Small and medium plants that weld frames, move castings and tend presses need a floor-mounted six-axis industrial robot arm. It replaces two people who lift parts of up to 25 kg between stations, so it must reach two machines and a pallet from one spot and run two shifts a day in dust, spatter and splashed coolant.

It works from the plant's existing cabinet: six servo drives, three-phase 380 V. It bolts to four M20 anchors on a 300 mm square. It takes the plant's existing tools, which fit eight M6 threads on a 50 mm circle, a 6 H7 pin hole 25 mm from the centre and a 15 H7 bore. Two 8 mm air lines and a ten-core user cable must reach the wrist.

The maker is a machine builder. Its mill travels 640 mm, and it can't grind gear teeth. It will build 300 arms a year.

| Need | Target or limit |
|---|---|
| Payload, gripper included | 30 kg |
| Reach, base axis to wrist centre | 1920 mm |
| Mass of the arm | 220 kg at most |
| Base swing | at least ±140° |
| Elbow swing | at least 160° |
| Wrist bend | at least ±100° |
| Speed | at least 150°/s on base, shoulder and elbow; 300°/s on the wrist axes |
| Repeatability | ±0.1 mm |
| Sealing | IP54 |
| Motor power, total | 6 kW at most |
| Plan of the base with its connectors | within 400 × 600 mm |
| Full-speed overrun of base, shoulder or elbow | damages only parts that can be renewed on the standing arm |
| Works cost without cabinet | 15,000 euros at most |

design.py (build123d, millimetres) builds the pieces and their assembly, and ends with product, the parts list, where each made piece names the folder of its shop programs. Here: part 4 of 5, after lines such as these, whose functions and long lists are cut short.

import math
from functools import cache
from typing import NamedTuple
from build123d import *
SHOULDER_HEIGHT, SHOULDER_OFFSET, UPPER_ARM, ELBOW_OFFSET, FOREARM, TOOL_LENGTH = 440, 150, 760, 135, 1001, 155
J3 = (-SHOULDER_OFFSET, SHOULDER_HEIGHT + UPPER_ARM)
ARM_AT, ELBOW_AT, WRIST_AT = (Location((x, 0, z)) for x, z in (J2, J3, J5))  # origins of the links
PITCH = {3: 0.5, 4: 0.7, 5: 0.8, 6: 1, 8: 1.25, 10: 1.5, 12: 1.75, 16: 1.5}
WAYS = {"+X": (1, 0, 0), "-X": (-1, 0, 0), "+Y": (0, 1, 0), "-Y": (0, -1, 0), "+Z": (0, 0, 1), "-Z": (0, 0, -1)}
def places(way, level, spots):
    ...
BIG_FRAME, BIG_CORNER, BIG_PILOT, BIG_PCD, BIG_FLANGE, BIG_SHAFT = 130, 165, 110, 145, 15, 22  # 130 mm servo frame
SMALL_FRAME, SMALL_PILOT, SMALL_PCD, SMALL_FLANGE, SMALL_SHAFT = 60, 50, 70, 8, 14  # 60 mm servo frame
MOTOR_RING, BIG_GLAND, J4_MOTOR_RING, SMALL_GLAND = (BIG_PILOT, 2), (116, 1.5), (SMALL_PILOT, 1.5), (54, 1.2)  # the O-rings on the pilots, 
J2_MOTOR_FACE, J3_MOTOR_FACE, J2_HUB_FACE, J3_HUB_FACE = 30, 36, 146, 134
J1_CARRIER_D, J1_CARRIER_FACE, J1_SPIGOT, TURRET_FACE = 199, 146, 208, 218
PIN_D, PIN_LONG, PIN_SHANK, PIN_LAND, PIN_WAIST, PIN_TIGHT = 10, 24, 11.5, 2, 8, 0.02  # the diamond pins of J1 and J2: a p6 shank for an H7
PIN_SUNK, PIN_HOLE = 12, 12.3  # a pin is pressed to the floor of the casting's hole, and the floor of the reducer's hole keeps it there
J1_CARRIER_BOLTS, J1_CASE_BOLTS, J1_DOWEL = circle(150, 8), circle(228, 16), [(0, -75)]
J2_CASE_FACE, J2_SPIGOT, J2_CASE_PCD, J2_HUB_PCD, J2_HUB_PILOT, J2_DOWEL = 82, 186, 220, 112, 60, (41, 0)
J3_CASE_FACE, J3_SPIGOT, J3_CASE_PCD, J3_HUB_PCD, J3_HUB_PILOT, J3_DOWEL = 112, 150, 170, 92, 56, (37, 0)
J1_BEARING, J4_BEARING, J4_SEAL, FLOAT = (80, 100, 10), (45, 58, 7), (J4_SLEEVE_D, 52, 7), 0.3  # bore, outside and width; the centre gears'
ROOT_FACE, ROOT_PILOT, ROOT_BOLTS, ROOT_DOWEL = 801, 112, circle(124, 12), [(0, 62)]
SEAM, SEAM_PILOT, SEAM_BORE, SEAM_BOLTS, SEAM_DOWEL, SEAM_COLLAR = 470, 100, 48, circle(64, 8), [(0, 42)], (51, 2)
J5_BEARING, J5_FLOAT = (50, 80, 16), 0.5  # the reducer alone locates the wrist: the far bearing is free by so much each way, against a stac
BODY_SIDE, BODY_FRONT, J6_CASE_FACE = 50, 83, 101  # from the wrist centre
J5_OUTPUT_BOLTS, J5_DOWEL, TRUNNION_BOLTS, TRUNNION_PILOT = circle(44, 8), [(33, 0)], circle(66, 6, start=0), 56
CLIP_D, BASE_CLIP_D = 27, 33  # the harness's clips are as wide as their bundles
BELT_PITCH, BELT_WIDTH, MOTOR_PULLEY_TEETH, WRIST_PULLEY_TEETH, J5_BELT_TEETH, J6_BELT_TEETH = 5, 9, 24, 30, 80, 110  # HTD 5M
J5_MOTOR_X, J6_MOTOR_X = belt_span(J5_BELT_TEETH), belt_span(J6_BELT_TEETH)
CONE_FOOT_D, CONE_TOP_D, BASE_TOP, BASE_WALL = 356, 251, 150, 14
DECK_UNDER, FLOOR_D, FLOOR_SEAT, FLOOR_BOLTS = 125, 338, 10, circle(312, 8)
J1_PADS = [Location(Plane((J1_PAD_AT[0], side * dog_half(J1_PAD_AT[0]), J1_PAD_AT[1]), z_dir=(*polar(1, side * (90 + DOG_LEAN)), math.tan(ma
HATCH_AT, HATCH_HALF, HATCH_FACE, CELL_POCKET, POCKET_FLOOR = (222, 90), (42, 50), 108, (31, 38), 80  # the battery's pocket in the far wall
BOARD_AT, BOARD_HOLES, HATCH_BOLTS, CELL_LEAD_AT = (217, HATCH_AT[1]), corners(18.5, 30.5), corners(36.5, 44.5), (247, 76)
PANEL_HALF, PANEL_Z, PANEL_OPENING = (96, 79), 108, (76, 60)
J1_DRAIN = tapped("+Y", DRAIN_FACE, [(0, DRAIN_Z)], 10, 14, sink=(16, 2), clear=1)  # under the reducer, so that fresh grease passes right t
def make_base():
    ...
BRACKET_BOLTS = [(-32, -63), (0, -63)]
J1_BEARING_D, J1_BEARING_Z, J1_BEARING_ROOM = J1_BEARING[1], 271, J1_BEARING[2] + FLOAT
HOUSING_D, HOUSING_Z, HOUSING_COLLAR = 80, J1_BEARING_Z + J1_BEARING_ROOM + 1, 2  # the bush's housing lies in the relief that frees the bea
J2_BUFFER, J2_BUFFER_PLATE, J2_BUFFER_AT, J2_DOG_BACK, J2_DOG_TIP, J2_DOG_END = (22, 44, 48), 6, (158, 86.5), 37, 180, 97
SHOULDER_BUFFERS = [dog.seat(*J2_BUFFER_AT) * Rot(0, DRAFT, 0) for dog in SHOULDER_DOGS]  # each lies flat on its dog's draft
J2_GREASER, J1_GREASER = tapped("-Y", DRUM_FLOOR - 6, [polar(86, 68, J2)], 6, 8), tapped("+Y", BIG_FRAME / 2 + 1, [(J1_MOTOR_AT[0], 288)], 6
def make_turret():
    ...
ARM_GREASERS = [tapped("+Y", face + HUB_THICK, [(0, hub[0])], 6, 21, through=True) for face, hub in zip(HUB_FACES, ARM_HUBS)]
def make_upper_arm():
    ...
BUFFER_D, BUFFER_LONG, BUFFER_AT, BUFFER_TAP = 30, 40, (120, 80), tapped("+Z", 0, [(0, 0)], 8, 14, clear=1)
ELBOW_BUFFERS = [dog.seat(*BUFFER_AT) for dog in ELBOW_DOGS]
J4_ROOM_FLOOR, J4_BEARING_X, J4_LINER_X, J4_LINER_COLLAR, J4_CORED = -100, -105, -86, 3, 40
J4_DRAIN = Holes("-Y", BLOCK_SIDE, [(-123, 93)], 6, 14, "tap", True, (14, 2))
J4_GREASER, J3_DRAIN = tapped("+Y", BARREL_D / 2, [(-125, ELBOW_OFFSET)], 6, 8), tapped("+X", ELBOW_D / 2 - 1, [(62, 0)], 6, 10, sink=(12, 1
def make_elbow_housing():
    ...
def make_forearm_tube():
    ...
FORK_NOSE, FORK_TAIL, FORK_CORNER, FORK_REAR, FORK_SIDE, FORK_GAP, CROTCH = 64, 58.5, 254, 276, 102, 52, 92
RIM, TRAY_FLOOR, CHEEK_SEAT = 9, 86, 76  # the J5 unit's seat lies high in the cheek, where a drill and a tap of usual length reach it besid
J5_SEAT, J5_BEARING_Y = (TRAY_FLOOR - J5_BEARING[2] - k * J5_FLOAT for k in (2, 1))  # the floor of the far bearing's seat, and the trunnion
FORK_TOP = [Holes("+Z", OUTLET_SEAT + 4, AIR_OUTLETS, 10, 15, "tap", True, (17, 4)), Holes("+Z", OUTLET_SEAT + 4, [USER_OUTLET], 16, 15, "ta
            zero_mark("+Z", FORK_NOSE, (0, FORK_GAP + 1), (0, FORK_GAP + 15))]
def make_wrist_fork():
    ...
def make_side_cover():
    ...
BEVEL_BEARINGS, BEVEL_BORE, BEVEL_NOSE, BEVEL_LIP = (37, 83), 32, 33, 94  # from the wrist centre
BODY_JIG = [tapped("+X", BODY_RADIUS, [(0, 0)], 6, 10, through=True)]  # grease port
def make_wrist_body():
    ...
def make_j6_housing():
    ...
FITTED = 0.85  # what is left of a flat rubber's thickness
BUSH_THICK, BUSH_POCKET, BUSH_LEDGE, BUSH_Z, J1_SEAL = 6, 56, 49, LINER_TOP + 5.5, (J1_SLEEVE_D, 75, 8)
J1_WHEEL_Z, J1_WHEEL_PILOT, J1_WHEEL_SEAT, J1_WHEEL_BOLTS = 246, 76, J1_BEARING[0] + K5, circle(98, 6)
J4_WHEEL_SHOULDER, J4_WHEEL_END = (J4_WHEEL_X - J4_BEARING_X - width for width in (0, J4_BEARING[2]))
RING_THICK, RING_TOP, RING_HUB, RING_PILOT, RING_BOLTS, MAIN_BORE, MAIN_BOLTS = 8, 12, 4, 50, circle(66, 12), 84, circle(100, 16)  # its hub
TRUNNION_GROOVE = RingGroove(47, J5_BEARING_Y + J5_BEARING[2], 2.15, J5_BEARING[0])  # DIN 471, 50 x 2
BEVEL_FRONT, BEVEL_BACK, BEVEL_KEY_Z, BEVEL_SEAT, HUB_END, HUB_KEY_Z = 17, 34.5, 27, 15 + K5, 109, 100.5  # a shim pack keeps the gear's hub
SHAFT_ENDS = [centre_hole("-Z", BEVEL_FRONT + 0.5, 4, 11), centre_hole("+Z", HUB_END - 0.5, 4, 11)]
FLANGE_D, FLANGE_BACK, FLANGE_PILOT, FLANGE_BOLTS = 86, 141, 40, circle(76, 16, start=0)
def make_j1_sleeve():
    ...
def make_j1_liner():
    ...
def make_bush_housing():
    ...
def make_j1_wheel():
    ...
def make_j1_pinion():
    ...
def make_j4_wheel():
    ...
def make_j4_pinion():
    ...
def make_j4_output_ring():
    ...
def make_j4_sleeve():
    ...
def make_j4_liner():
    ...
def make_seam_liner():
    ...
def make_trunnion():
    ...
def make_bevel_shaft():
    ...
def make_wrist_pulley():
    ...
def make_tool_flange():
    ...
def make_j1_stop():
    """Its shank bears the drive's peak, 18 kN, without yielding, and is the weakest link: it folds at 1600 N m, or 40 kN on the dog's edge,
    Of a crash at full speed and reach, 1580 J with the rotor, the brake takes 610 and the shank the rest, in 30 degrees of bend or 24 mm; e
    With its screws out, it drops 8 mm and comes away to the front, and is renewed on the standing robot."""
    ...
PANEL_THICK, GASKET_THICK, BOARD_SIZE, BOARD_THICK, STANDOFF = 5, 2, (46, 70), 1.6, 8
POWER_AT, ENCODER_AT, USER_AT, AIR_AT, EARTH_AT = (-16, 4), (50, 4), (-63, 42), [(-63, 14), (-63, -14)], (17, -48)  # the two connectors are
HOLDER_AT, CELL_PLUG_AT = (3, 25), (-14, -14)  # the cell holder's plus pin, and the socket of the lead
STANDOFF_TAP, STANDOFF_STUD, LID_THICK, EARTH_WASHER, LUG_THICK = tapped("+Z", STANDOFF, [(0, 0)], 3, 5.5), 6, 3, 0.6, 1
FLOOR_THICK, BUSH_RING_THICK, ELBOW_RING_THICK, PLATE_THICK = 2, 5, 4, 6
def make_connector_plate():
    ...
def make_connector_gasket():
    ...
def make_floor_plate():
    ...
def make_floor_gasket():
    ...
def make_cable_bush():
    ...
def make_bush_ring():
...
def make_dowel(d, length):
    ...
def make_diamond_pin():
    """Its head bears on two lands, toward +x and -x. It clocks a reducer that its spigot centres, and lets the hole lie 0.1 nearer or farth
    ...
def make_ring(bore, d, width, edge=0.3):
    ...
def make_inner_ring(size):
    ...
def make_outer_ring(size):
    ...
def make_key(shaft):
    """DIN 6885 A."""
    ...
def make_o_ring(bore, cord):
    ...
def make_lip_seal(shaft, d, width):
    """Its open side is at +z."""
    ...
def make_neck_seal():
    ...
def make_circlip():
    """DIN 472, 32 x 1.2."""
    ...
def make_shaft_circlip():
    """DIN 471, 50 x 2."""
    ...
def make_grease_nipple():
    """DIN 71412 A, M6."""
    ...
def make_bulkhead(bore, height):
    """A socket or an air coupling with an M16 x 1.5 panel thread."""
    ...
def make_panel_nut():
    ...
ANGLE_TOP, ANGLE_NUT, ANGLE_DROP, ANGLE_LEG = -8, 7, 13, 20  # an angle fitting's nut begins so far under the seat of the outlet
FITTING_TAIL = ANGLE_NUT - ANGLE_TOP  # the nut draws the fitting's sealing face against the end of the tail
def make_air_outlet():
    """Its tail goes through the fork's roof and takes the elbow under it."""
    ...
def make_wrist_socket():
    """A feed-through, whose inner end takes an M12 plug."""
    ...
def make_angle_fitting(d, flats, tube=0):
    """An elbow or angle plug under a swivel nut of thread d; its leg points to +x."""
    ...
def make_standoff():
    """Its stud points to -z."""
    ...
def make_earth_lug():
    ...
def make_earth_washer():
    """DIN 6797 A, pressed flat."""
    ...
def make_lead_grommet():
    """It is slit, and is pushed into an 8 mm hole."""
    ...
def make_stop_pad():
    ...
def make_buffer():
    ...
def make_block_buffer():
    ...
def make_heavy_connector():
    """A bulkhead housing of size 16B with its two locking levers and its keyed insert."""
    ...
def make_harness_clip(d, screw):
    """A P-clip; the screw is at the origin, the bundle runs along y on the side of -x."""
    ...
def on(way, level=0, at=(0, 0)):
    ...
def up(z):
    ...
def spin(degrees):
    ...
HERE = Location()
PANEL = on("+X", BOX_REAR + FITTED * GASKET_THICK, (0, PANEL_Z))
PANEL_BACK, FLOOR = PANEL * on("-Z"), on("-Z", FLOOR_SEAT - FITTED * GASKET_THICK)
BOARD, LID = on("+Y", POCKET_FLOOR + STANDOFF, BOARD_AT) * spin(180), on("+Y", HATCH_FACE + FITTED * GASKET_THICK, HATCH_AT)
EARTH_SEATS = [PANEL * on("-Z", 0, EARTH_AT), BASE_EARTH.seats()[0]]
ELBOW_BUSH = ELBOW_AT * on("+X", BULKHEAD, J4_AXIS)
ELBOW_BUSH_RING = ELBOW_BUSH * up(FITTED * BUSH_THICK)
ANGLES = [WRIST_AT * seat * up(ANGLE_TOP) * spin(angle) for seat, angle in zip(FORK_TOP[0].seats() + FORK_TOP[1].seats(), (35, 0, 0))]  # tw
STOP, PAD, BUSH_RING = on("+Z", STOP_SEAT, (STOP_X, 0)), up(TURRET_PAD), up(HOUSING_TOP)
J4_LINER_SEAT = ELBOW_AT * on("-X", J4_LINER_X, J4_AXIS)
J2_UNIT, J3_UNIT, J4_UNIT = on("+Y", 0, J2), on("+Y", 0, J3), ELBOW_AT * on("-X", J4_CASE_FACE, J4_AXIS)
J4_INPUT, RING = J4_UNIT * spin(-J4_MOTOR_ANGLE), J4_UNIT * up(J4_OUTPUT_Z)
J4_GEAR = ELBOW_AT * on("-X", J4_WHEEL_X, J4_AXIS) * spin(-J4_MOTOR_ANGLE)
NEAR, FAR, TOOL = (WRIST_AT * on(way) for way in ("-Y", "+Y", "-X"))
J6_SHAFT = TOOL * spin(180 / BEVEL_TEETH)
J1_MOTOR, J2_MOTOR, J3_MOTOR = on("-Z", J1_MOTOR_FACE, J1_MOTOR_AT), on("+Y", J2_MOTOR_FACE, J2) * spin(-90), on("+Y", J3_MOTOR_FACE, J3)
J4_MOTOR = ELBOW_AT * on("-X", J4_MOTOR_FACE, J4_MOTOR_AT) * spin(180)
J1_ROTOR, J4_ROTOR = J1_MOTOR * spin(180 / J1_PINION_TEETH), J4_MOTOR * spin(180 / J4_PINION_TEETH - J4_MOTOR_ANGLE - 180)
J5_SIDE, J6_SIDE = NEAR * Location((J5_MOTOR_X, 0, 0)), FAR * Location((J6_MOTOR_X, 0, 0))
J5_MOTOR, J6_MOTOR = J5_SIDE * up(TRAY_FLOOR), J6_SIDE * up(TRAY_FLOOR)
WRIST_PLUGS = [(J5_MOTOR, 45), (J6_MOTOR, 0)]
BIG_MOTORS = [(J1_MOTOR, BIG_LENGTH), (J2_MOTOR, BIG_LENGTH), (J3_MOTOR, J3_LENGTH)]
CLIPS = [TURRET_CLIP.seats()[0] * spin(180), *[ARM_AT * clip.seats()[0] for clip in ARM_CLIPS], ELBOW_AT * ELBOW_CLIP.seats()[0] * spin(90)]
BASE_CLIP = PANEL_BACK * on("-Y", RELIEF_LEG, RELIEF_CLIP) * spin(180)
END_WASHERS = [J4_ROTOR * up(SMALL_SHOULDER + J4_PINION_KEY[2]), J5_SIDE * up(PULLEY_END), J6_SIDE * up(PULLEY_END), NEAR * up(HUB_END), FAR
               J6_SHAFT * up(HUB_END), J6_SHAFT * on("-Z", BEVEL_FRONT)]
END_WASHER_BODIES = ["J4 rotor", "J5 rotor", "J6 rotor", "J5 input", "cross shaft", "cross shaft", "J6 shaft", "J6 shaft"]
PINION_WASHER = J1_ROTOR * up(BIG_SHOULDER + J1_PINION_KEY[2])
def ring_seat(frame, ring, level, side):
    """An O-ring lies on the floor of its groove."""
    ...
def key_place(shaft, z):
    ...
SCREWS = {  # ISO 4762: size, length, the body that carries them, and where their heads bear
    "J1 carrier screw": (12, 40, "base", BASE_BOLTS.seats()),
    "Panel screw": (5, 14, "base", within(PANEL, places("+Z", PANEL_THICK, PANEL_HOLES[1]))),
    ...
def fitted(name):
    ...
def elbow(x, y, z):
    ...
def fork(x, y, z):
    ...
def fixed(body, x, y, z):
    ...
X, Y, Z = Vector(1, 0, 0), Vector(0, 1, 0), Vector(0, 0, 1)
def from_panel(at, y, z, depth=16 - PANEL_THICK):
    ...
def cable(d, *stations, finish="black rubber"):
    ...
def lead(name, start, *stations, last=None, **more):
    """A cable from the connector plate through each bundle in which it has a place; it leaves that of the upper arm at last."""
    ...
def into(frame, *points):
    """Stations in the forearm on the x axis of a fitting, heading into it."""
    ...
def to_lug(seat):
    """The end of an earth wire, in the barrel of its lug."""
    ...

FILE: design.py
def harness():
    """In the fork the cables are tied to the motors, so that the twist of J4 stays off the plugs; the ties and the braided sleeve of the loops are not drawn"""
    power, encoder = (lambda k: from_panel(POWER_AT, 0, 12 * k - 42)), (lambda k: from_panel(ENCODER_AT, 0, 12 * k - 42))
    j1, j2, j4 = J1_MOTOR.position, J2_MOTOR.position, J4_MOTOR.position
    power_x, encoder_x = POWER_SOCKET[0] + 11, ENCODER_SOCKET[0] + 11
    power_back, encoder_back = BIG_LENGTH - POWER_SOCKET[1], BIG_LENGTH - ENCODER_SOCKET[1]
    over_j4 = lambda x, z: [(*elbow(x + 4, -40, ELBOW_OFFSET + 7.5), Vector(-0.3, -1, 0)), (*elbow(x, -84, ELBOW_OFFSET + 9), -Y), ("elbow", Vector(J3[0] + x, j4.Y - 39, j4.Z + z), -Z)]
    near_air, far_air, user = (into(frame, (ANGLE_LEG + 3, 0, -ANGLE_DROP), (end, 0, -ANGLE_DROP)) for frame, end in zip(ANGLES, (8, 8, ANGLE_LEG)))
    cell, (hole_x, hole_z) = (BOARD * Location((*CELL_PLUG_AT, BOARD_THICK + 7))).position, CELL_LEAD_AT
    return [
        lead("J1 power", power(1), (*fixed("turret", 41, 50, 364), Vector(0.3, 1, 0.8)), (*fixed("turret", 74, 76, 394), Vector(1, 0, 0.4)), (*fixed("turret", 190, 76, 424), Vector(1, 0, 0.3)),
             ("turret", j1 + (power_x, 36, power_back), -Y), ("turret", j1 + (power_x, 15, power_back), -Y)),
        lead("J1 encoder", encoder(1), (*fixed("turret", 28, 34, 375), Vector(0.3, 0.8, 0.8)), (*fixed("turret", 66, 70, 416), Vector(1, 0, 1)), (*fixed("turret", 160, 62, 528), Vector(1, -0.4, 0.7)),
             ("turret", j1 + (encoder_x, 12, encoder_back), -Y)),
        lead("J2 power", power(2), (*fixed("turret", 9, -28, 384), Vector(-0.2, -0.2, 1)), ("turret", j2 + (98, -72, 30), Vector(-0.5, -0.1, 1)),
             ("turret", j2 + (52, -86, 92), Vector(-0.7, -0.6, 0.5)), ("turret", j2 + (11, 11 - power_back, power_x), -X - Y)),
        lead("J2 encoder", encoder(2), (*fixed("turret", -8, -28, 378), Vector(-0.2, -0.5, 1)), ("turret", j2 + (90, -130, 10), Vector(-0.3, -1, 0.3)), ("turret", j2 + (58, -encoder_back + 30, 56), Vector(-0.7, -0.6, 0.5)),
             ("turret", j2 + (10, 8 - encoder_back, encoder_x), Vector(-1, -0.6, 0))),
        lead("J3 power", power(3), (*elbow(120, 56, 114), Vector(0.3, -0.65, -0.7)), (*elbow(power_x + 4, 10, 18), Vector(0, -0.8, -0.6)),
             (*elbow(power_x, J3_MOTOR_FACE - J3_LENGTH + POWER_SOCKET[1] + 15, 0), -Y), last="past elbow clip"),
        lead("J3 encoder", encoder(3), (*elbow(104, 52, 116), Vector(0.2, -0.7, -0.7)), (*elbow(100, -10, 36), Vector(-0.1, -1, -0.3)), (*elbow(76, -110, 26), Vector(-0.1, -1, 0)),
             (*elbow(encoder_x, J3_MOTOR_FACE - J3_LENGTH + ENCODER_SOCKET[1] + 9, 9), Vector(0, -1, -1)), last="past elbow clip"),
        lead("J4 power", power(4), (*elbow(20, -16, ELBOW_OFFSET + 7), -X), *over_j4(-52, 10)),
        cable(4, (*elbow(20, -16, ELBOW_OFFSET + 7), Vector(-1, -0.3, 0)), *over_j4(-7, 13)),
        lead("J4 encoder", encoder(4), *over_j4(22, 14)),
        lead("J5 power", power(5), (*fork(245, 10, -38), Vector(-1, 0.3, -0.2)), (*fork(194, 42, -39), Vector(-1, 0.2, 0.15)), (*fork(J5_MOTOR_X + 25, 46.5, -7), Vector(-1, 0, 1))),
        lead("J5 encoder", encoder(5), (*fork(245, 20, -36), Vector(-1, 0.3, -0.2)), (*fork(180, 50, -45), Vector(-1, 0, 0)), (*fork(J5_MOTOR_X + 7, 46.5, -25), Vector(-1, 0, 1))),
        lead("J6 power", power(6), (*fork(J6_MOTOR_X + 31, -46.5, -9), -X)),
        lead("J6 encoder", encoder(6), (*fork(250, -42, 9), Vector(-1, -0.3, 0)), (*fork(J6_MOTOR_X + 13, -46.5, 9), -X)),
        lead("user", from_panel(USER_AT, 0, 0, 12 - PANEL_THICK), (*fork(250, 8, 35), Vector(-1, 0.25, 0.25)), (*fork(195, 36, 39), Vector(-1, 0.4, 0)), *user),
        lead("air 1", from_panel(AIR_AT[0], 0, 0, 12 - PANEL_THICK), (*fork(250, -15, 35), Vector(-1, -0.45, 0.25)), *near_air, finish="blue plastic"),
        lead("air 2", from_panel(AIR_AT[1], 0, 0, 12 - PANEL_THICK), (*fork(248, 22, 35), Vector(-1, 0.55, 0.25)), *far_air, finish="blue plastic"),
        cable(4, from_panel(POWER_AT, -12, -36), (*fixed("base", 264, -27, 66), -Z), (*fixed("base", 281, -16, PANEL_Z + EARTH_AT[1]), Y + 0.3 * X), to_lug(EARTH_SEATS[0]), finish="green rubber"),
        cable(4, from_panel(POWER_AT, 12, -36), (*fixed("base", 222, -4, 44), Vector(-1, 0, -0.4)), (*fixed("base", 176, 2, 36), -X), (*fixed("base", 156, 22, 36), Y), (*fixed("base", 176, 42, 36), X),
              (*fixed("base", 216, 12, 36), Vector(0.6, -1, 0.2)), (*fixed("base", 240, 3, 52), Vector(1, 0.3, 0.7)),
              to_lug(EARTH_SEATS[1]), finish="green rubber"),
        cable(2.5, ("base", cell, Y), ("base", cell + (8, 8, 0), X), ("base", Vector(hole_x, cell.Y, hole_z), -Y), (*fixed("base", hole_x, POCKET_FLOOR - 12, hole_z), -Y), (*fixed("base", 232, 53, hole_z), -X),
              (*fixed("base", 160, 62, hole_z), -X), (*fixed("base", 142, 62, hole_z + 18), Z), (*fixed("base", 160, 62, hole_z + 36), X),
              (*from_panel(ENCODER_AT, 10, 6)[:2], X))]


# ---------------------------------------------------------------- Words of the product
def copies(name, count):
    return [f"{name}-{k + 1}" for k in range(count)]


def each(*names):
    """Copies by name; a name without a number is the only one of its kind."""
    return [name if name[-1].isdigit() and "-" in name or name[0] == "@" else name + "-1" for name in names]


def put(*names, by=None, travel=0, **more):
    return {"put": each(*names), **({"from": list(WAYS[by]), "travel": travel} if by else {}), **more}


def group(name, *steps):
    return {"group": name, "steps": list(steps)}


def drive(name, travel=0):
    """The step that puts in the screws of that name."""
    _, length, _, seats = SCREWS[name]
    return {"put": copies(name, len(seats)), "from": [round(c) for c in Plane(seats[0]).z_dir], "travel": travel or length + 20}


def made(folder, material, finish):
    return {"folder": folder, "material": material, "finish": finish}


def bought(name, material, finish, grams, *holes, threads=()):
    threads = [*threads, *[thread for feature in holes for thread in feature.threads()]]
    return {"bought": name, "material": material, "finish": finish, "grams": grams, **({"threads": threads} if threads else {})}


def thread(d, start, end, male=True):
    return {"male": male, "d": d, "pitch": PITCH[d], "from": [0, 0, start], "to": [0, 0, end]}


def motor(axis, name, brake, grams, sockets, shaft_end, seal_grams=0):
    """The parts of a bought servo motor. One whose nose stands in grease is ordered with its oil seal, which keeps the brake dry."""
    name += f", with {'oil seal, ' * bool(seal_grams)}24 V spring brake of {brake} N m, winding thermistor and absolute encoder"
    return {f"{axis} motor": bought(name, "aluminium", MOTOR_BLACK, round(0.68 * grams), *sockets), f"{axis} motor rotor": bought(name, "steel", "steel", round(0.19 * grams), shaft_end),
            f"{axis} motor brake": bought(name, "steel", "blackened steel", round(0.11 * grams)), f"{axis} motor encoder": bought(name, "PBT", "black plastic", round(0.02 * grams)),
            **({f"{axis} motor seal": bought(name, "rubber NBR", "black rubber", seal_grams)} if seal_grams else {})}


def motor_parts(axis, number=1):
    """The rotor comes last."""
    return [f"{axis} motor{part}-{number}" for part in ("", " brake", " encoder", *[" seal"] * (axis != "Wrist"), " rotor")]


def hinge(name, parent, child, at, axis, swing=None):
    return {"name": name, "type": "hinge", "on": parent, "moves": child, "at": [round(c, 3) for c in at.position], "axis": list(WAYS[axis]), **({"range": swing} if swing else {})}


def powered(joint, axis, number, torque, ratio, speed, limits, **more):
    """A drive gives its motor's torque, threefold at the peak, through gearing of 80%, as far as its reducer bears it."""
    rated, peak = (round(min(k * 0.8 * torque * ratio, limit)) for k, limit in zip((1, 3), limits))
    return {"joint": joint, "by": [f"{axis} motor-{number}", f"{axis} motor rotor-{number}"], "rated": rated, "peak": peak, "speed": speed, "brake": True, **more}


YELLOW, MOTOR_BLACK = "#ffd000 paint", "#2b2b2d paint"
IRON, ALLOY = "ductile iron", "aluminium A356"  # the alloy's load-bearing castings go to a heat treater for T6 before they are milled
GEAR_STEEL, STEEL, TOUGH_STEEL, SHEET, ACETAL = "alloy steel 42CrMo4", "steel C45", "structural steel S355", "mild steel S235", "acetal (POM)"
RATIO = {"J1": 36.75, "J2": 156, "J3": 141, "J4": 27, "J5": 80, "J6": 50}  # of the reducers alone
BELT_RATIO = WRIST_PULLEY_TEETH / MOTOR_PULLEY_TEETH
UNIT = {"J1": "hollow two-stage cycloidal reducer, size 120, 36.75:1, 1176 N m, with lip seal and angular contact main bearings for 3920 N m",
        "J2": "two-stage cycloidal reducer, size 160, 156:1, 1600 N m, with main bearings, lip seal and input gear",
        "J3": "two-stage cycloidal reducer, size 80, 141:1, 784 N m, with main bearings, lip seal and input gear",
        "J4": "hollow two-stage cycloidal reducer, flanged component set for a separate output bearing, size 10, 27:1, 98 N m",
        "J5": "strain wave reducer unit with input shaft, size 25, 80:1, with crossed roller bearing",
        "J6": "strain wave reducer unit, size 25, 50:1, with crossed roller bearing"}
MAIN_BEARING = f"bolted crossed roller bearing {MAIN_BORE} x {J4_CASE_D} x {J4_OUTPUT_Z - J4_FLANGE} with lip seal, dynamic 38 kN, static 65 kN"
O_RINGS = {"Motor O-ring": MOTOR_RING, "J1 case O-ring": J1_CASE_RING, "J1 carrier O-ring": J1_CARRIER_RING, "J2 case O-ring": J2_REDUCER.case_ring, "J2 hub O-ring": J2_REDUCER.output_ring,
           "J3 case O-ring": J3_REDUCER.case_ring, "J3 hub O-ring": J3_REDUCER.output_ring, "J4 case O-ring": J4_CASE_RING, "J4 motor O-ring": J4_MOTOR_RING, "Small O-ring": SMALL_RING}
BEVEL_FRAMES = [FAR, J6_SHAFT]
GREASE_INLETS = [J2_GREASER.seats()[0], J1_GREASER.seats()[0], ARM_AT * ARM_GREASERS[1].seats()[0], ELBOW_AT * J4_GREASER.seats()[0]]
GREASE_OUTLETS = [ELBOW_AT * J4_DRAIN.seats()[0], ELBOW_AT * J3_DRAIN.seats()[0], ARM_AT * ARM_GREASERS[0].seats()[0], WRIST_AT * BODY_JIG[0].seats()[0]]

if __name__ == "__main__":
    cover, plate, washer, bevel_shaft, pulley = make_side_cover(), make_motor_plate(), make_end_washer(), make_bevel_shaft(), make_wrist_pulley()
    big_motor, big_rotor, input_gear = make_big_motor(BIG_LENGTH), make_big_rotor(BIG_LENGTH), make_input_gear()
    big_brake, big_encoder = make_brake(99.6, 22 - BIG_LENGTH, 38), make_encoder(58, -BIG_LENGTH - 6, 24)
    wrist_motor, wrist_rotor = make_small_motor(WRIST_MOTOR_LENGTH, WRIST_SOCKETS), make_small_rotor(WRIST_MOTOR_LENGTH)
    wrist_brake, wrist_encoder = make_brake(45.6, 24 - WRIST_MOTOR_LENGTH, 22), make_encoder(41, 20 - WRIST_MOTOR_LENGTH, 12)
    big_key, key, mitre_key, mitre_gear, motor_pulley = make_key(BIG_SHAFT), make_key(SMALL_SHAFT), make_key(12), make_mitre_gear(), make_motor_pulley()
    inner_ring, outer_ring, circlip, shim = make_ring(15, 20.4, 9), make_ring(21, 32, 9), make_circlip(), make_ring(12, 18, BEVEL_BEARINGS[0] - BEVEL_BACK)
    power_plug, encoder_plug, wrist_plug, wrist_encoder_plug = make_round_plug(32, 22), make_round_plug(28, 22), make_block_plug(18, 16, 15, 13), make_block_plug(14, 14, 15, 15)
    air_elbow, earth_lug, earth_washer = make_angle_fitting(8, 14, 8), make_earth_lug(), make_earth_washer()

    nipple, pad, clip, connector, standoff = make_grease_nipple(), make_stop_pad(), make_harness_clip(CLIP_D, 6), make_heavy_connector(), make_standoff()
    air_inlet, air_outlet, panel_nut, motor_ring, case_ring = make_bulkhead(8, 16), make_air_outlet(), make_panel_nut(), make_o_ring(*MOTOR_RING), make_o_ring(*J4_CASE_RING)
    big_seal, buffer, bush, bush_ring, elbow_ring = make_lip_seal(*BIG_SEAL), make_buffer(), make_cable_bush(), make_bush_ring(), make_elbow_bush_ring()
    diamond_pin, block_buffer = make_diamond_pin(), make_block_buffer()
    grease_plug = make_headless([(0, -6), (4.8, -6), (6, -5.4), (6, 0), (9, 0), (9, 2), (0, 2)], 3)
    drain_screw = make_headless([(0, -9), (8.2, -9), (10, -8.1), (10, 0), (14, 0), (14, 3), (0, 3)], 5)
    bracket_screw = make_headless([(0, -12), (4, -12), (5, -11.5), (5, -3.1), (11.2, 0), (0, 0)], 3)

    assembly = Compound(children=[
        HERE * make_base(),  # Base-1
        HERE * make_j1_sleeve(),  # J1 sleeve-1
        HERE * make_j1_liner(),  # J1 liner-1
        J1_DRAIN.seats()[0] * drain_screw,  # Drain screw-1
        up(BASE_TOP) * make_neck_seal(),  # Neck seal-1
        HERE * make_j1_reducer_carrier(),  # J1 reducer carrier-1
        on("+Z", J1_CARRIER_FACE - PIN_SUNK, J1_DOWEL[0]) * diamond_pin,  # Hub dowel-1
        ring_seat(HERE, J1_CARRIER_RING, J1_CARRIER_FACE, 1) * make_o_ring(*J1_CARRIER_RING),  # J1 carrier O-ring-1
        J1_PADS[0] * pad,  # Stop pad-1
        J1_PADS[1] * pad,  # Stop pad-2
        PANEL * up(-FITTED * GASKET_THICK) * make_connector_gasket(),  # Connector gasket-1
        PANEL * make_connector_plate(),  # Connector plate-1
        PANEL * on("+Z", PANEL_THICK, POWER_AT) * connector,  # Power connector-1
        PANEL * on("+Z", PANEL_THICK, ENCODER_AT) * connector,  # Encoder connector-1
        PANEL * on("+Z", PANEL_THICK, USER_AT) * make_bulkhead(0, 12),  # User socket-1
        *[PANEL * on("+Z", PANEL_THICK, spot) * air_inlet for spot in AIR_AT],  # Air inlet
        *[PANEL * on("-Z", 0, spot) * panel_nut for spot in (USER_AT, *AIR_AT)],  # Panel nut
        *[seat * earth_washer for seat in EARTH_SEATS],  # Earth washer
        *[seat * up(EARTH_WASHER) * earth_lug for seat in EARTH_SEATS],  # Earth lug
        *[BOARD * on("+Z", -STANDOFF, spot) * standoff for spot in BOARD_HOLES],  # Standoff
        BOARD * make_battery_board(),  # Battery board-1
        on("+Y", POCKET_FLOOR, CELL_LEAD_AT) * make_lead_grommet(),  # Lead grommet-1
        LID * up(-FITTED * GASKET_THICK) * make_lid_gasket(),  # Lid gasket-1
        LID * make_battery_lid(),  # Battery lid-1
        PANEL_BACK * make_relief_bracket(),  # Relief bracket-1
        BASE_CLIP * make_harness_clip(BASE_CLIP_D, 4),  # Base clip-1
        on("-Z", FLOOR_SEAT) * make_floor_gasket(),  # Floor gasket-1
        FLOOR * make_floor_plate(),  # Floor plate-1

        HERE * make_turret(),  # Turret-1
        HERE * make_j1_reducer_case(),  # J1 reducer case-1
        HERE * make_j1_reducer_input(),  # J1 reducer input-1
        ring_seat(HERE, J1_CASE_RING, TURRET_FACE, -1) * make_o_ring(*J1_CASE_RING),  # J1 case O-ring-1
        up(J1_WHEEL_Z) * make_j1_wheel(),  # J1 wheel-1
        up(J1_BEARING_Z) * make_inner_ring(J1_BEARING),  # J1 bearing inner ring-1
        up(J1_BEARING_Z) * make_outer_ring(J1_BEARING),  # J1 bearing outer ring-1
        HERE * make_bush_housing(),  # Bush housing-1
        on("-Z", HOUSING_Z + J1_SEAL[2]) * make_lip_seal(*J1_SEAL),  # J1 lip seal-1
        J1_MOTOR * big_motor,  # J1 motor-1
        J1_MOTOR * big_brake,  # J1 motor brake-1
        J1_MOTOR * big_encoder,  # J1 motor encoder-1
        J1_MOTOR * up(BIG_NOSE - BIG_SEAL[2]) * big_seal,  # J1 motor seal-1
        J1_ROTOR * big_rotor,  # J1 motor rotor-1
        J1_ROTOR * up(BIG_SHOULDER) * make_j1_pinion(),  # J1 pinion-1
        PINION_WASHER * make_pinion_washer(),  # Pinion washer-1
        STOP * make_j1_stop(),  # J1 stop-1
        PAD * make_cable_bracket(),  # Cable bracket-1
        *[PAD * seat * bracket_screw for seat in places("+Z", BRACKET_THICK, BRACKET_BOLTS)],  # Bracket screw
        *[up(BUSH_Z + k * (2 * FITTED - 1) * BUSH_THICK) * bush for k in range(2)],  # Cable bush
        *[BUSH_RING * half * bush_ring for half in (HERE, on("-Z", BUSH_RING_THICK))],  # Bush ring
        *[seat * block_buffer for seat in SHOULDER_BUFFERS],  # J2 buffer
        J2_MOTOR * big_motor,  # J2 motor-1
        J2_MOTOR * big_brake,  # J2 motor brake-1
        J2_MOTOR * big_encoder,  # J2 motor encoder-1
        J2_MOTOR * up(BIG_NOSE - BIG_SEAL[2]) * big_seal,  # J2 motor seal-1
        J2_MOTOR * big_rotor,  # J2 motor rotor-1
        J2_MOTOR * input_gear,  # J2 input gear-1
        J2_UNIT * J2_REDUCER.case(),  # J2 reducer case-1
        ring_seat(J2_UNIT, J2_REDUCER.case_ring, J2_CASE_FACE, 1) * make_o_ring(*J2_REDUCER.case_ring),  # J2 case O-ring-1

        ARM_AT * make_upper_arm(),  # Upper arm-1
        J2_UNIT * J2_REDUCER.output(),  # J2 reducer output-1
        ring_seat(J2_UNIT, J2_REDUCER.output_ring, J2_HUB_FACE, -1) * make_o_ring(*J2_REDUCER.output_ring),  # J2 hub O-ring-1
        J2_UNIT * on("-Z", J2_HUB_FACE + PIN_SUNK, J2_DOWEL) * spin(90) * diamond_pin,  # Hub dowel-2
        J3_UNIT * J3_REDUCER.output(),  # J3 reducer output-1
        ring_seat(J3_UNIT, J3_REDUCER.output_ring, J3_HUB_FACE, -1) * make_o_ring(*J3_REDUCER.output_ring),  # J3 hub O-ring-1
        J3_UNIT * on("+Z", J3_HUB_FACE - 10.5, J3_DOWEL) * make_dowel(8, 20),  # Elbow dowel-1

        ELBOW_AT * make_elbow_housing(),  # Elbow housing-1
        *[ELBOW_AT * seat * buffer for seat in ELBOW_BUFFERS],  # J3 buffer
        J3_UNIT * J3_REDUCER.case(),  # J3 reducer case-1
        ring_seat(J3_UNIT, J3_REDUCER.case_ring, J3_CASE_FACE, 1) * make_o_ring(*J3_REDUCER.case_ring),  # J3 case O-ring-1
        J3_MOTOR * make_big_motor(J3_LENGTH),  # J3 motor-1
        J3_MOTOR * make_brake(99.6, 22 - J3_LENGTH, 38),  # J3 motor brake-1
        J3_MOTOR * make_encoder(58, -J3_LENGTH - 6, 24),  # J3 motor encoder-1
        J3_MOTOR * up(BIG_NOSE - BIG_SEAL[2]) * big_seal,  # J3 motor seal-1
        J3_MOTOR * make_big_rotor(J3_LENGTH),  # J3 motor rotor-1
        J3_MOTOR * input_gear,  # J3 input gear-1
        *[frame * key_place(BIG_SHAFT, BIG_KEY_Z) * big_key for frame in (J1_ROTOR, J2_MOTOR, J3_MOTOR)],  # Large key
        *[ring_seat(frame, MOTOR_RING, 0, 1) * motor_ring for frame, _ in BIG_MOTORS],  # Motor O-ring
        *[frame * big_sockets(length)[0].seats()[0] * power_plug for frame, length in BIG_MOTORS],  # Power plug
        *[frame * big_sockets(length)[1].seats()[0] * encoder_plug for frame, length in BIG_MOTORS],  # Encoder plug
        *[seat * clip for seat in CLIPS],  # Harness clip
        J4_MOTOR * make_small_motor(J4_LENGTH, J4_SOCKETS, sealed=True),  # J4 motor-1
        J4_MOTOR * make_brake(45.6, 24 - J4_LENGTH, 22),  # J4 motor brake-1
        J4_MOTOR * make_encoder(41, 20 - J4_LENGTH, 12),  # J4 motor encoder-1
        J4_MOTOR * up(SMALL_NOSE - SMALL_SEAL[2]) * make_lip_seal(*SMALL_SEAL),  # J4 motor seal-1
        ring_seat(J4_MOTOR, J4_MOTOR_RING, 0, 1) * make_o_ring(*J4_MOTOR_RING),  # J4 motor O-ring-1
        J4_ROTOR * make_small_rotor(J4_LENGTH),  # J4 motor rotor-1
        J4_MOTOR * J4_SOCKETS.seats()[0] * spin(90) * make_block_plug(20, 28, 19, 22),  # J4 power plug-1
        J4_MOTOR * J4_SOCKETS.seats()[1] * spin(90) * make_block_plug(20, 16, 15, 10),  # J4 brake plug-1
        J4_MOTOR * J4_SOCKETS.seats()[2] * spin(90) * make_block_plug(15, 20, 19, 9),  # J4 encoder plug-1
        J4_ROTOR * up(SMALL_SHOULDER) * make_j4_pinion(),  # J4 pinion-1
        J4_GEAR * make_j4_wheel(),  # J4 wheel-1
        J4_GEAR * up(J4_WHEEL_END) * make_inner_ring(J4_BEARING),  # J4 bearing inner ring-1
        J4_GEAR * up(J4_WHEEL_END) * make_outer_ring(J4_BEARING),  # J4 bearing outer ring-1
        J4_INPUT * make_j4_reducer_input(),  # J4 reducer input-1
        J4_UNIT * make_j4_reducer_case(),  # J4 reducer case-1
        *[ring_seat(J4_UNIT, J4_CASE_RING, level, side) * case_ring for level, side in ((0, 1), (J4_FLANGE, -1))],  # J4 case O-ring
        J4_UNIT * make_main_bearing_outer_ring(),  # Main bearing outer ring-1
        J4_LINER_SEAT * make_j4_liner(),  # J4 liner-1
        J4_LINER_SEAT * up(J4_LINER_COLLAR) * make_lip_seal(*J4_SEAL),  # J4 lip seal-1
        ELBOW_BUSH * make_elbow_bush(),  # Elbow bush-1
        *[ELBOW_BUSH_RING * spin(angle) * elbow_ring for angle in (0, 180)],  # Elbow bush ring

        J4_UNIT * make_main_bearing_inner_ring(),  # Main bearing inner ring-1
        J4_UNIT * make_j4_reducer_output(),  # J4 reducer output-1
        RING * make_j4_output_ring(),  # J4 output ring-1
        RING * up(RING_TOP) * make_j4_sleeve(),  # J4 sleeve-1
        WRIST_AT * make_forearm_tube(),  # Forearm tube-1
        WRIST_AT * on("+X", SEAM + 5) * make_seam_liner(),  # Seam liner-1
        WRIST_AT * make_wrist_fork(),  # Wrist fork-1
        WRIST_AT * on("+X", ROOT_FACE - 8.5, ROOT_DOWEL[0]) * make_dowel(6, 16),  # Dowel-1
        WRIST_AT * on("+X", SEAM - 3, SEAM_DOWEL[0]) * make_dowel(6, 16),  # Dowel-2
        NEAR * up(FORK_SIDE) * cover,  # Side cover-1
        FAR * up(FORK_SIDE) * cover,  # Side cover-2
        *[WRIST_AT * seat * air_outlet for seat in FORK_TOP[0].seats()],  # Air outlet
        WRIST_AT * FORK_TOP[1].seats()[0] * make_wrist_socket(),  # Wrist socket-1
        *[frame * air_elbow for frame in ANGLES[:2]],  # Air elbow
        ANGLES[2] * make_angle_fitting(12, 16),  # User plug-1
        *[frame * wrist_motor for frame in (J5_MOTOR, J6_MOTOR)],  # Wrist motor
        *[frame * wrist_brake for frame in (J5_MOTOR, J6_MOTOR)],  # Wrist motor brake
        *[frame * wrist_encoder for frame in (J5_MOTOR, J6_MOTOR)],  # Wrist motor encoder
        *[frame * wrist_rotor for frame in (J5_MOTOR, J6_MOTOR)],  # Wrist motor rotor
        *[frame * WRIST_SOCKETS.seats()[0] * spin(angle) * wrist_plug for frame, angle in WRIST_PLUGS],  # Wrist plug
        *[frame * WRIST_SOCKETS.seats()[1] * spin(angle) * wrist_encoder_plug for frame, angle in WRIST_PLUGS],  # Wrist encoder plug
        *[frame * plate for frame in (J5_MOTOR, J6_MOTOR)],  # Motor plate
        *[frame * motor_pulley for frame in (J5_SIDE, J6_SIDE)],  # Motor pulley
        *[frame * pulley for frame in (NEAR, FAR)],  # Wrist pulley
        NEAR * make_belt(J5_BELT_TEETH),  # J5 belt-1
        FAR * make_belt(J6_BELT_TEETH),  # J6 belt-1
        *[frame * key_place(SMALL_SHAFT, SMALL_KEY_Z) * key for frame in (J4_ROTOR, J5_MOTOR, J6_MOTOR)],  # Motor key
        *[frame * key_place(SMALL_SHAFT, HUB_KEY_Z) * key for frame in (NEAR, *BEVEL_FRAMES)],  # Hub key
        *[seat * washer for seat in END_WASHERS],  # End washer
        *[seat * up(2) * make_screw(4, 12) for seat in END_WASHERS],  # End screw
        NEAR * make_j5_reducer_case(),  # J5 reducer case-1
        NEAR * make_j5_reducer_input(),  # J5 reducer input-1
        FAR * up(J5_BEARING_Y) * make_ring(65.6, *J5_BEARING[1:], 1),  # J5 bearing outer ring-1
        FAR * up(TRAY_FLOOR) * make_bearing_retainer(),  # Bearing retainer-1

        WRIST_AT * make_wrist_body(),  # Wrist body-1
        NEAR * make_j5_reducer_output(),  # J5 reducer output-1
        NEAR * on("+Z", BODY_SIDE - 7.5, J5_DOWEL[0]) * make_dowel(6, 16),  # Dowel-3
        FAR * make_trunnion(),  # Trunnion-1
        FAR * up(J5_BEARING_Y) * make_ring(J5_BEARING[0], 65, J5_BEARING[2], 1),  # J5 bearing inner ring-1
        FAR * up(TRUNNION_GROOVE.start) * make_shaft_circlip(),  # Trunnion circlip-1
        TOOL * make_j6_housing(),  # J6 housing-1
        *[frame * bevel_shaft for frame in BEVEL_FRAMES],  # Bevel shaft
        *[frame * mitre_gear for frame in BEVEL_FRAMES],  # Mitre gear
        *[frame * key_place(12, BEVEL_KEY_Z) * mitre_key for frame in BEVEL_FRAMES],  # Mitre key
        *[frame * up(BEVEL_BACK) * shim for frame in BEVEL_FRAMES],  # Shim
        *[frame * up(BEVEL_BEARINGS[0] - 1.2) * circlip for frame in BEVEL_FRAMES],  # Circlip
        *[frame * up(z) * inner_ring for frame in BEVEL_FRAMES for z in BEVEL_BEARINGS],  # Bevel bearing inner ring
        *[frame * up(z) * outer_ring for frame in BEVEL_FRAMES for z in BEVEL_BEARINGS],  # Bevel bearing outer ring
        TOOL * make_j6_reducer_case(),  # J6 reducer case-1
        J6_SHAFT * make_j6_reducer_input(),  # J6 reducer input-1
        TOOL * make_j6_reducer_output(),  # J6 reducer output-1
        TOOL * make_tool_flange(),  # Tool flange-1
        ring_seat(TOOL, SMALL_RING, FLANGE_BACK, -1) * make_o_ring(*SMALL_RING),  # Small O-ring-1
        *[seat * nipple for seat in GREASE_INLETS],  # Grease nipple
        *[seat * grease_plug for seat in GREASE_OUTLETS],  # Grease plug

        *[seat * screw for seat, screw in fitted("J1 carrier screw")],  # J1 carrier screw
        *[seat * screw for seat, screw in fitted("Panel screw")],  # Panel screw
        *[seat * screw for seat, screw in fitted("Connector screw")],  # Connector screw
        *[seat * screw for seat, screw in fitted("Board screw")],  # Board screw
        *[seat * screw for seat, screw in fitted("Lid screw")],  # Lid screw
        *[seat * screw for seat, screw in fitted("Earth screw")],  # Earth screw
        *[seat * screw for seat, screw in fitted("Base earth screw")],  # Base earth screw
        *[seat * screw for seat, screw in fitted("Relief screw")],  # Relief screw
        *[seat * screw for seat, screw in fitted("Base clip screw")],  # Base clip screw
        *[seat * screw for seat, screw in fitted("Floor screw")],  # Floor screw
        *[seat * screw for seat, screw in fitted("J1 case screw")],  # J1 case screw
        *[seat * screw for seat, screw in fitted("J1 wheel screw")],  # J1 wheel screw
        *[seat * screw for seat, screw in fitted("J1 pinion screw")],  # J1 pinion screw
        *[seat * screw for seat, screw in fitted("Stop screw")],  # Stop screw
        *[seat * screw for seat, screw in fitted("J1 motor screw")],  # J1 motor screw
        *[seat * screw for seat, screw in fitted("J2 motor screw")],  # J2 motor screw
        *[seat * screw for seat, screw in fitted("J3 motor screw")],  # J3 motor screw
        *[seat * screw for seat, screw in fitted("J2 gear screw")],  # J2 gear screw
        *[seat * screw for seat, screw in fitted("J3 gear screw")],  # J3 gear screw
        *[seat * screw for seat, screw in fitted("J2 case screw")],  # J2 case screw
        *[seat * screw for seat, screw in fitted("J2 hub screw")],  # J2 hub screw
        *[seat * screw for seat, screw in fitted("Buffer screw")],  # Buffer screw
        *[seat * screw for seat, screw in fitted("J3 case screw")],  # J3 case screw
        *[seat * screw for seat, screw in fitted("J3 hub screw")],  # J3 hub screw
        *[seat * screw for seat, screw in fitted("Bush screw")],  # Bush screw
        *[seat * screw for seat, screw in fitted("Turret clip screw")],  # Turret clip screw
        *[seat * screw for seat, screw in fitted("Arm clip screw")],  # Arm clip screw
        *[seat * screw for seat, screw in fitted("Elbow clip screw")],  # Elbow clip screw
        *[seat * screw for seat, screw in fitted("Elbow bush screw")],  # Elbow bush screw
        *[seat * screw for seat, screw in fitted("J4 motor screw")],  # J4 motor screw
        *[seat * screw for seat, screw in fitted("J4 case screw")],  # J4 case screw
        *[seat * screw for seat, screw in fitted("J4 wheel screw")],  # J4 wheel screw
        *[seat * screw for seat, screw in fitted("Ring screw")],  # Ring screw
        *[seat * screw for seat, screw in fitted("Main bearing screw")],  # Main bearing screw
        *[seat * screw for seat, screw in fitted("Root screw")],  # Root screw
        *[seat * screw for seat, screw in fitted("Seam screw")],  # Seam screw
        *[seat * screw for seat, screw in fitted("J5 case screw")],  # J5 case screw
        *[seat * screw for seat, screw in fitted("J5 output screw")],  # J5 output screw
        *[seat * screw for seat, screw in fitted("Trunnion screw")],  # Trunnion screw
        *[seat * screw for seat, screw in fitted("Retainer screw")],  # Retainer screw
        *[seat * screw for seat, screw in fitted("J6 housing screw")],  # J6 housing screw
        *[seat * screw for seat, screw in fitted("J6 case screw")],  # J6 case screw
        *[seat * screw for seat, screw in fitted("Flange screw")],  # Flange screw
        *[seat * screw for seat, screw in fitted("J5 motor screw")],  # J5 motor screw
        *[seat * screw for seat, screw in fitted("J6 motor screw")],  # J6 motor screw
        *[seat * screw for seat, screw in fitted("J5 plate screw")],  # J5 plate screw
        *[seat * screw for seat, screw in fitted("J6 plate screw")],  # J6 plate screw
        *[seat * screw for seat, screw in fitted("Near cover screw")],  # Near cover screw
        *[seat * screw for seat, screw in fitted("Far cover screw")],  # Far cover screw
    ])

    bearing = lambda name, grams: bought(name, "bearing steel 100Cr6", "steel", grams)
    plug = lambda name, grams, d, length: bought(name, "PBT", "black plastic", grams, threads=[thread(d, 0, -length)])
    bodies = {
        "base": each("Base"),
        "turret": each("Turret", "J1 reducer case", "J1 case O-ring", "J1 bearing outer ring", "Bush housing", "J1 lip seal", *motor_parts("J1")[:-1], *motor_parts("J2")[:-1], "J1 stop", "Cable bracket", *copies("Bracket screw", 2),
                       *copies("Cable bush", 2), *copies("Bush ring", 2), *copies("J2 buffer", 2), "J2 reducer case", "J2 case O-ring", *copies("Motor O-ring", 2), *copies("Power plug", 2), *copies("Encoder plug", 2), "Harness clip-1", *copies("Grease nipple", 2)),
        "J1 input": each("J1 wheel", "J1 reducer input", "J1 bearing inner ring"),
        "J1 rotor": each("J1 motor rotor", "J1 pinion", "Pinion washer", "Large key-1"),
        "J2 rotor": each("J2 motor rotor", "J2 input gear", "Large key-2"),
        "upper arm": each("Upper arm", "J2 reducer output", "J2 hub O-ring", "Hub dowel-2", "J3 reducer output", "J3 hub O-ring", "Elbow dowel", "Harness clip-2", "Harness clip-3", "Grease nipple-3", "Grease plug-3"),
        "elbow": each("Elbow housing", "J3 reducer case", "J3 case O-ring", *copies("J3 buffer", 2), *motor_parts("J3")[:-1], *motor_parts("J4")[:-1], "Motor O-ring-3", "Power plug-3", "Encoder plug-3", "J4 motor O-ring", "Harness clip-4",
                      "J4 power plug", "J4 brake plug", "J4 encoder plug", "J4 reducer case", *copies("J4 case O-ring", 2), "Main bearing outer ring", "J4 bearing outer ring", "J4 liner", "J4 lip seal",
                      "Elbow bush", *copies("Elbow bush ring", 2), "Grease nipple-4", *copies("Grease plug", 2)),
        "J3 rotor": each("J3 motor rotor", "J3 input gear", "Large key-3"),
        "J4 input": each("J4 wheel", "J4 reducer input", "J4 bearing inner ring"),
        "J4 rotor": each("J4 motor rotor", "J4 pinion", "Motor key-1"),
        "forearm": each("Forearm tube", "Seam liner", "Wrist fork", "J4 reducer output", "Main bearing inner ring", "J4 output ring", "J4 sleeve", *copies("Dowel", 2), *copies("Side cover", 2), *copies("Air outlet", 2), "Wrist socket", *motor_parts("Wrist", 1)[:-1],
                        *motor_parts("Wrist", 2)[:-1], *copies("Wrist plug", 2), *copies("Wrist encoder plug", 2), *copies("Air elbow", 2), "User plug",
                        *copies("Motor plate", 2), "J5 belt", "J6 belt", "J5 reducer case", "J5 bearing outer ring", "Bearing retainer"),
        "J5 input": each("J5 reducer input", "Wrist pulley-1", "Hub key-1"),
        "J5 rotor": each("Wrist motor rotor-1", "Motor pulley-1", "Motor key-2"),
        "J6 rotor": each("Wrist motor rotor-2", "Motor pulley-2", "Motor key-3"),
        "wrist": each("Wrist body", "J5 reducer output", "Dowel-3", "Trunnion", "J5 bearing inner ring", "Trunnion circlip", "J6 housing", *copies("Circlip", 2), *copies("Bevel bearing outer ring", 4), "J6 reducer case", "Grease plug-4"),
        "cross shaft": each("Bevel shaft-1", "Mitre gear-1", "Mitre key-1", "Shim-1", "Bevel bearing inner ring-1", "Bevel bearing inner ring-2", "Wrist pulley-2", "Hub key-2"),
        "J6 shaft": each("Bevel shaft-2", "Mitre gear-2", "Mitre key-2", "Shim-2", "Bevel bearing inner ring-3", "Bevel bearing inner ring-4", "J6 reducer input", "Hub key-3"),
        "flange": each("Tool flange", "J6 reducer output", "Small O-ring")}
    for name, (_, _, body, seats) in SCREWS.items():
        bodies[body] += copies(name, len(seats))
    for k, body in enumerate(END_WASHER_BODIES, 1):
        bodies[body] += [f"End washer-{k}", f"End screw-{k}"]

    def shaft_end(k, by, travel=20):
        return [put(f"End washer-{k}", by=by, travel=travel), put(f"End screw-{k}", by=by, travel=travel + 12)]

    def bevel_set(k, housing, inward, outward):
        """A bevel shaft with its bearings and gear, fitted in its housing."""
        rings = lambda n: (f"Bevel bearing inner ring-{n}", f"Bevel bearing outer ring-{n}")
        return [group(f"bevel shaft {k}", put(f"Bevel shaft-{k}"), put(*rings(2 * k - 1), by=inward, travel=40), put(*rings(2 * k), by=outward, travel=40)),
                put(housing), put(f"@bevel shaft {k}", by=inward, travel=90), put(f"Circlip-{k}", by=inward, travel=30), put(f"Shim-{k}", by=inward, travel=30),
                keyed(f"Mitre key-{k}", BEVEL_FRAMES[k - 1]), put(f"Mitre gear-{k}", by=inward, travel=30), *shaft_end(4 + 2 * k, inward), keyed(f"Hub key-{k + 1}", BEVEL_FRAMES[k - 1])]

    def keyed(name, frame):
        """The step that lays a key in its seat."""
        return {"put": [name], "from": [round(c, 4) for c in Plane(frame).x_dir], "travel": 20}

    def studs(name, seats, travel=20):
        """The steps that fit buffers, or their screws, to the dogs."""
        return [{"put": [f"{name}-{k}"], "from": [round(c, 4) for c in Plane(seat).z_dir], "travel": travel} for k, seat in enumerate(seats, 1)]

    product = {
        "name": "Six-axis industrial robot arm, 30 kg at 1920 mm",
        "yearly": 300,
        "pieces": {
            "Base": made("base", IRON, YELLOW), "Turret": made("turret", IRON, YELLOW), "Upper arm": made("upper_arm", IRON, YELLOW),
            "Elbow housing": made("elbow_housing", ALLOY, YELLOW), "Forearm tube": made("forearm_tube", ALLOY, YELLOW), "Wrist fork": made("wrist_fork", ALLOY, YELLOW),
            "Side cover": made("side_cover", ALLOY, YELLOW), "Wrist body": made("wrist_body", ALLOY, YELLOW), "J6 housing": made("j6_housing", ALLOY, YELLOW),
            "J1 wheel": made("j1_wheel", GEAR_STEEL, "steel"), "J1 pinion": made("j1_pinion", GEAR_STEEL, "steel"), "J4 wheel": made("j4_wheel", GEAR_STEEL, "steel"), "J4 pinion": made("j4_pinion", GEAR_STEEL, "steel"),
            "J1 sleeve": made("j1_sleeve", STEEL, "steel"), "J4 sleeve": made("j4_sleeve", STEEL, "steel"), "J4 output ring": made("j4_output_ring", STEEL, "blackened steel"),
            "Trunnion": made("trunnion", STEEL, "blackened steel"), "Bevel shaft": made("bevel_shaft", STEEL, "steel"), "Wrist pulley": made("wrist_pulley", "aluminium 6061-T6", "aluminium"),
            "Tool flange": made("tool_flange", STEEL, "nickel"), "J1 stop": made("j1_stop", TOUGH_STEEL, YELLOW), "Bush housing": made("bush_housing", "aluminium 6061-T6", "black anodised aluminium"),
            "J1 liner": made("j1_liner", ACETAL, "black plastic"), "J4 liner": made("j4_liner", ACETAL, "black plastic"), "Seam liner": made("seam_liner", ACETAL, "black plastic"),
            "Connector plate": made("connector_plate", SHEET, YELLOW), "Connector gasket": made("connector_gasket", "rubber NBR", "black rubber"),
            "Motor plate": made("motor_plate", SHEET, "zinc steel"), "Bearing retainer": made("bearing_retainer", SHEET, "zinc steel"),
            "End washer": made("end_washer", SHEET, "zinc steel"), "Pinion washer": made("pinion_washer", SHEET, "zinc steel"),
            "Cable bracket": made("cable_bracket", SHEET, YELLOW), "Relief bracket": made("relief_bracket", SHEET, "zinc steel"),
            "Floor plate": made("floor_plate", SHEET, "zinc steel"), "Floor gasket": made("floor_gasket", "rubber NBR", "black rubber"),
            "Cable bush": made("cable_bush", "rubber NBR", "black rubber"), "Bush ring": made("bush_ring", SHEET, "black paint"),
            "Elbow bush": made("elbow_bush", "rubber NBR", "black rubber"), "Elbow bush ring": made("elbow_bush_ring", SHEET, "black paint"),
            "Battery board": made("battery_board", "FR4", "green plastic"), "Battery lid": made("battery_lid", SHEET, YELLOW), "Lid gasket": made("lid_gasket", "rubber NBR", "black rubber"),

            **motor("J1", "AC servo motor, 130 mm frame, short shaft, 400 V, 1.3 kW, 8.3 N m at 7.5 A, 5000 rpm at most", 16, 10000, big_sockets(BIG_LENGTH), BIG_SHAFT_END, 10),
            **motor("J2", "AC servo motor, 130 mm frame, short shaft, 400 V, 1.8 kW, 11.5 N m at 10.5 A, 5000 rpm at most", 16, 11200, big_sockets(BIG_LENGTH), BIG_SHAFT_END, 10),
            **motor("J3", "AC servo motor, 130 mm frame, short shaft, 400 V, 1 kW, 6.4 N m at 5.8 A, 5000 rpm at most", 12, 8600, big_sockets(J3_LENGTH), BIG_SHAFT_END, 10),
            **motor("J4", "AC servo motor, 60 mm frame, short shaft, 400 V, 400 W, 1.27 N m at 1.7 A, 6000 rpm at most", 1.5, 1600, [J4_SOCKETS], SMALL_SHAFT_END, 5),
            **motor("Wrist", "AC servo motor, 60 mm frame, short shaft, 400 V, 400 W, 1.27 N m at 1.7 A, 6000 rpm at most", 1.5, 1700, [WRIST_SOCKETS], SMALL_SHAFT_END),
            "J1 reducer case": bought(UNIT["J1"], "steel", YELLOW, 6300), "J1 reducer carrier": bought(UNIT["J1"], "steel", "steel", 12000, J1_CARRIER_TAPS),
            "J1 reducer input": bought(UNIT["J1"], "steel", "steel", 1200, J1_INPUT_TAPS),
            "J2 reducer case": bought(UNIT["J2"], "steel", YELLOW, 7000), "J2 reducer output": bought(UNIT["J2"], "steel", "steel", 14000, J2_REDUCER.output_taps), "J2 input gear": bought(UNIT["J2"], "steel", "steel", 220),
            "J3 reducer case": bought(UNIT["J3"], "steel", YELLOW, 3000), "J3 reducer output": bought(UNIT["J3"], "steel", "steel", 6100, J3_REDUCER.output_taps), "J3 input gear": bought(UNIT["J3"], "steel", "steel", 220),
            "J4 reducer case": bought(UNIT["J4"], "steel", YELLOW, 1290), "J4 reducer output": bought(UNIT["J4"], "steel", "steel", 750, J4_OUTPUT_TAPS), "J4 reducer input": bought(UNIT["J4"], "steel", "steel", 1200, J4_INPUT_TAPS),
            "Main bearing outer ring": bought(MAIN_BEARING, "bearing steel 100Cr6", YELLOW, 1030), "Main bearing inner ring": bought(MAIN_BEARING, "bearing steel 100Cr6", "steel", 750, MAIN_TAPS),
            "J5 reducer case": bought(UNIT["J5"], "steel", "steel", 850), "J5 reducer output": bought(UNIT["J5"], "steel", "steel", 650, J5_OUTPUT_TAPS), "J5 reducer input": bought(UNIT["J5"], "steel", "steel", 280, SHAFT_ENDS[1]),
            "J6 reducer case": bought(UNIT["J6"], "steel", "chrome", 900), "J6 reducer output": bought(UNIT["J6"], "steel", "chrome", 450, J6_OUTPUT_TAPS), "J6 reducer input": bought(UNIT["J6"], "steel", "steel", 200),
            "Mitre gear": bought("mitre gear, module 2, 20 teeth, bore 12 with keyway, hardened", "steel", "steel", 110),
            "Motor pulley": bought("timing pulley round-tooth 5 mm, 24 teeth, two flanges, bore 14 with keyway", "aluminium", "aluminium", 40),
            **{f"{axis} belt": {**bought(f"timing belt round-tooth 5 mm, {BELT_WIDTH} wide, endless, {BELT_PITCH * teeth} long, {teeth} teeth", "rubber", "black rubber", round(teeth * 0.18)), "flexible": True}
               for axis, teeth in (("J5", J5_BELT_TEETH), ("J6", J6_BELT_TEETH))},
            "J1 bearing inner ring": bearing("deep groove ball bearing 6816, 80 x 100 x 10", 65), "J1 bearing outer ring": bearing("deep groove ball bearing 6816, 80 x 100 x 10", 85),
            "J4 bearing inner ring": bearing("deep groove ball bearing 6809, 45 x 58 x 7", 18), "J4 bearing outer ring": bearing("deep groove ball bearing 6809, 45 x 58 x 7", 22),
            "J5 bearing inner ring": bearing("deep groove ball bearing 6010-2RS, 50 x 80 x 16", 120), "J5 bearing outer ring": bearing("deep groove ball bearing 6010-2RS, 50 x 80 x 16", 140),
            "Bevel bearing inner ring": {"bought": "BEARING 6002"}, "Bevel bearing outer ring": {"bought": "BEARING 6002"},  # sealed on both sides (2RS)
            "Trunnion circlip": {**bought("external circlip DIN 471 50 x 2", "spring steel", "blackened steel", 10), "flexible": True},
            "Circlip": {**bought("internal circlip DIN 472 32 x 1.2", "spring steel", "blackened steel", 2), "flexible": True}, "Shim": bought("pack of shim rings DIN 988, 12 x 18 x 2.5", "steel", "steel", 2.8),
            "J1 lip seal": bought("rotary shaft seal 60 x 75 x 8, type A, nbr", "rubber NBR", "black rubber", 19), "J4 lip seal": bought("rotary shaft seal 38 x 52 x 7, type A, nbr", "rubber NBR", "black rubber", 10),
            "Neck seal": bought("axial face seal for a 199 shaft, 224 x 10, nbr", "rubber NBR", "black rubber", 110),
            **{name: {"bought": f"ORING {bore}x{cord}"} for name, (bore, cord) in O_RINGS.items()},
            "Large key": bought("parallel key DIN6885 A 6 x 6 x 28, steel C45", "steel", "steel", 7.5), "Mitre key": bought("parallel key DIN6885 A 4 x 4 x 10, steel C45", "steel", "steel", 1.1),
            **{name: bought("parallel key DIN6885 A 5 x 5 x 12, steel C45", "steel", "steel", 2.1) for name in ("Motor key", "Hub key")},
            "Hub dowel": bought(f"diamond locating pin {PIN_D} x {PIN_LONG}, shank p6, head e8, hardened and ground", "steel", "steel", 11.5), "Elbow dowel": {"bought": "ISO2338 8x20"}, "Dowel": {"bought": "ISO2338 6x16"},
            "Stop pad": bought("polyurethane rubber buffer 20 x 12 with M6 stud", "rubber", "black rubber", 8, threads=[thread(6, 0, -8)]),
            "J2 buffer": bought("polyurethane rubber block buffer {} x {} x {} on a steel plate with two holes for M5, 55 Shore D, 560 J at 25 mm and 37 kN".format(*J2_BUFFER), "rubber", "black rubber", 80),
            "J3 buffer": bought(f"polyurethane rubber buffer {BUFFER_D} x {BUFFER_LONG} with M8 stud, 90 Shore A, 190 J at 22 mm and 20 kN", "rubber", "#ffd000 plastic", 45, threads=[thread(8, 0, -12)]),
            "Grease nipple": bought("grease nipple M6, DIN 71412 A, straight", "steel", "zinc steel", 3, threads=[thread(6, 0, -5.5)]), "Grease plug": bought("screw plug M6 with hexagon socket and collar", "steel", "blackened steel", 2, threads=[thread(6, 0, -6)]),
            "Drain screw": bought("drain screw M10 with hexagon socket and collar", "steel", "blackened steel", 8, threads=[thread(10, 0, -9)]),
            "Power connector": bought("heavy-duty bulkhead connector 16B with two levers, 9 poles of 40 A and 24 of 10 A, 500 V, for motors and brakes", "aluminium", "grey paint", 320),
            "Encoder connector": bought("heavy-duty bulkhead connector 16B with two levers, 40 poles, shielded, for encoders", "aluminium", "grey paint", 320),
            "User socket": bought("circular panel socket M16, 10 poles", "brass", "nickel", 22, threads=[thread(16, 0, -12)]),
            "Wrist socket": bought("circular feed-through socket M16, 10 poles", "brass", "nickel", 28, threads=[thread(16, 0, ANGLE_TOP + 1), {**thread(12, ANGLE_TOP + 1, -FITTING_TAIL), "pitch": 1}]),
            "User plug": bought("keyed angle plug M12 x 1, 10 poles", "PBT", "black plastic", 12, threads=[{**thread(12, 0, -ANGLE_NUT, False), "pitch": 1}]),
            "Air inlet": bought("push-in bulkhead fitting M16, for 8 mm tube", "brass", "nickel", 24, threads=[thread(16, 0, -12)]),
            "Air outlet": bought("air coupling nipple M10 with tail M8 x 1", "brass", YELLOW, 20, threads=[thread(10, 0, ANGLE_TOP + 1), {**thread(8, ANGLE_TOP + 1, -FITTING_TAIL), "pitch": 1}]),
            "Air elbow": bought("push-in elbow with swivel nut M8 x 1, for 8 mm tube", "brass", "nickel", 26, threads=[{**thread(8, 0, -ANGLE_NUT, False), "pitch": 1}]),
            "Panel nut": bought("panel nut M16 x 1.5", "brass", "nickel", 3, threads=[thread(16, 0, 3, False)]),
            "Standoff": bought("hexagon standoff M3 x 8, male and female", "brass", "brass", 1.4, STANDOFF_TAP, threads=[thread(3, 0, -STANDOFF_STUD)]),
            "Earth lug": bought("ring cable lug M5, 4 mm2", "copper", "tin", 2), "Earth washer": bought("toothed lock washer DIN 6797 A 5.3", "spring steel", "zinc steel", 0.2),
            "Power plug": plug("keyed angle plug, motor power and brake, 7 poles, 35 A 500 V", 70, 16, PLUG_THREAD), "Encoder plug": plug("keyed angle plug, encoder, 7 poles, shielded", 50, 16, PLUG_THREAD),
            "J4 power plug": plug("keyed flat plug, motor power, 4 poles, 12 A", 18, 3, PLUG_SCREW), "J4 brake plug": plug("keyed flat plug, brake, 2 poles", 8, 3, PLUG_SCREW),
            "J4 encoder plug": plug("keyed flat plug, encoder, 7 poles", 10, 3, PLUG_SCREW), "Wrist plug": plug("keyed flat plug, motor power and brake, 6 poles, 9 A", 9, 3, PLUG_SCREW),
            "Wrist encoder plug": plug("keyed narrow flat plug, encoder, 7 poles", 8, 3, PLUG_SCREW),
            "Lead grommet": bought("push-in rubber grommet for an 8 mm hole and a 2.5 mm cable", "rubber NBR", "black rubber", 0.5),
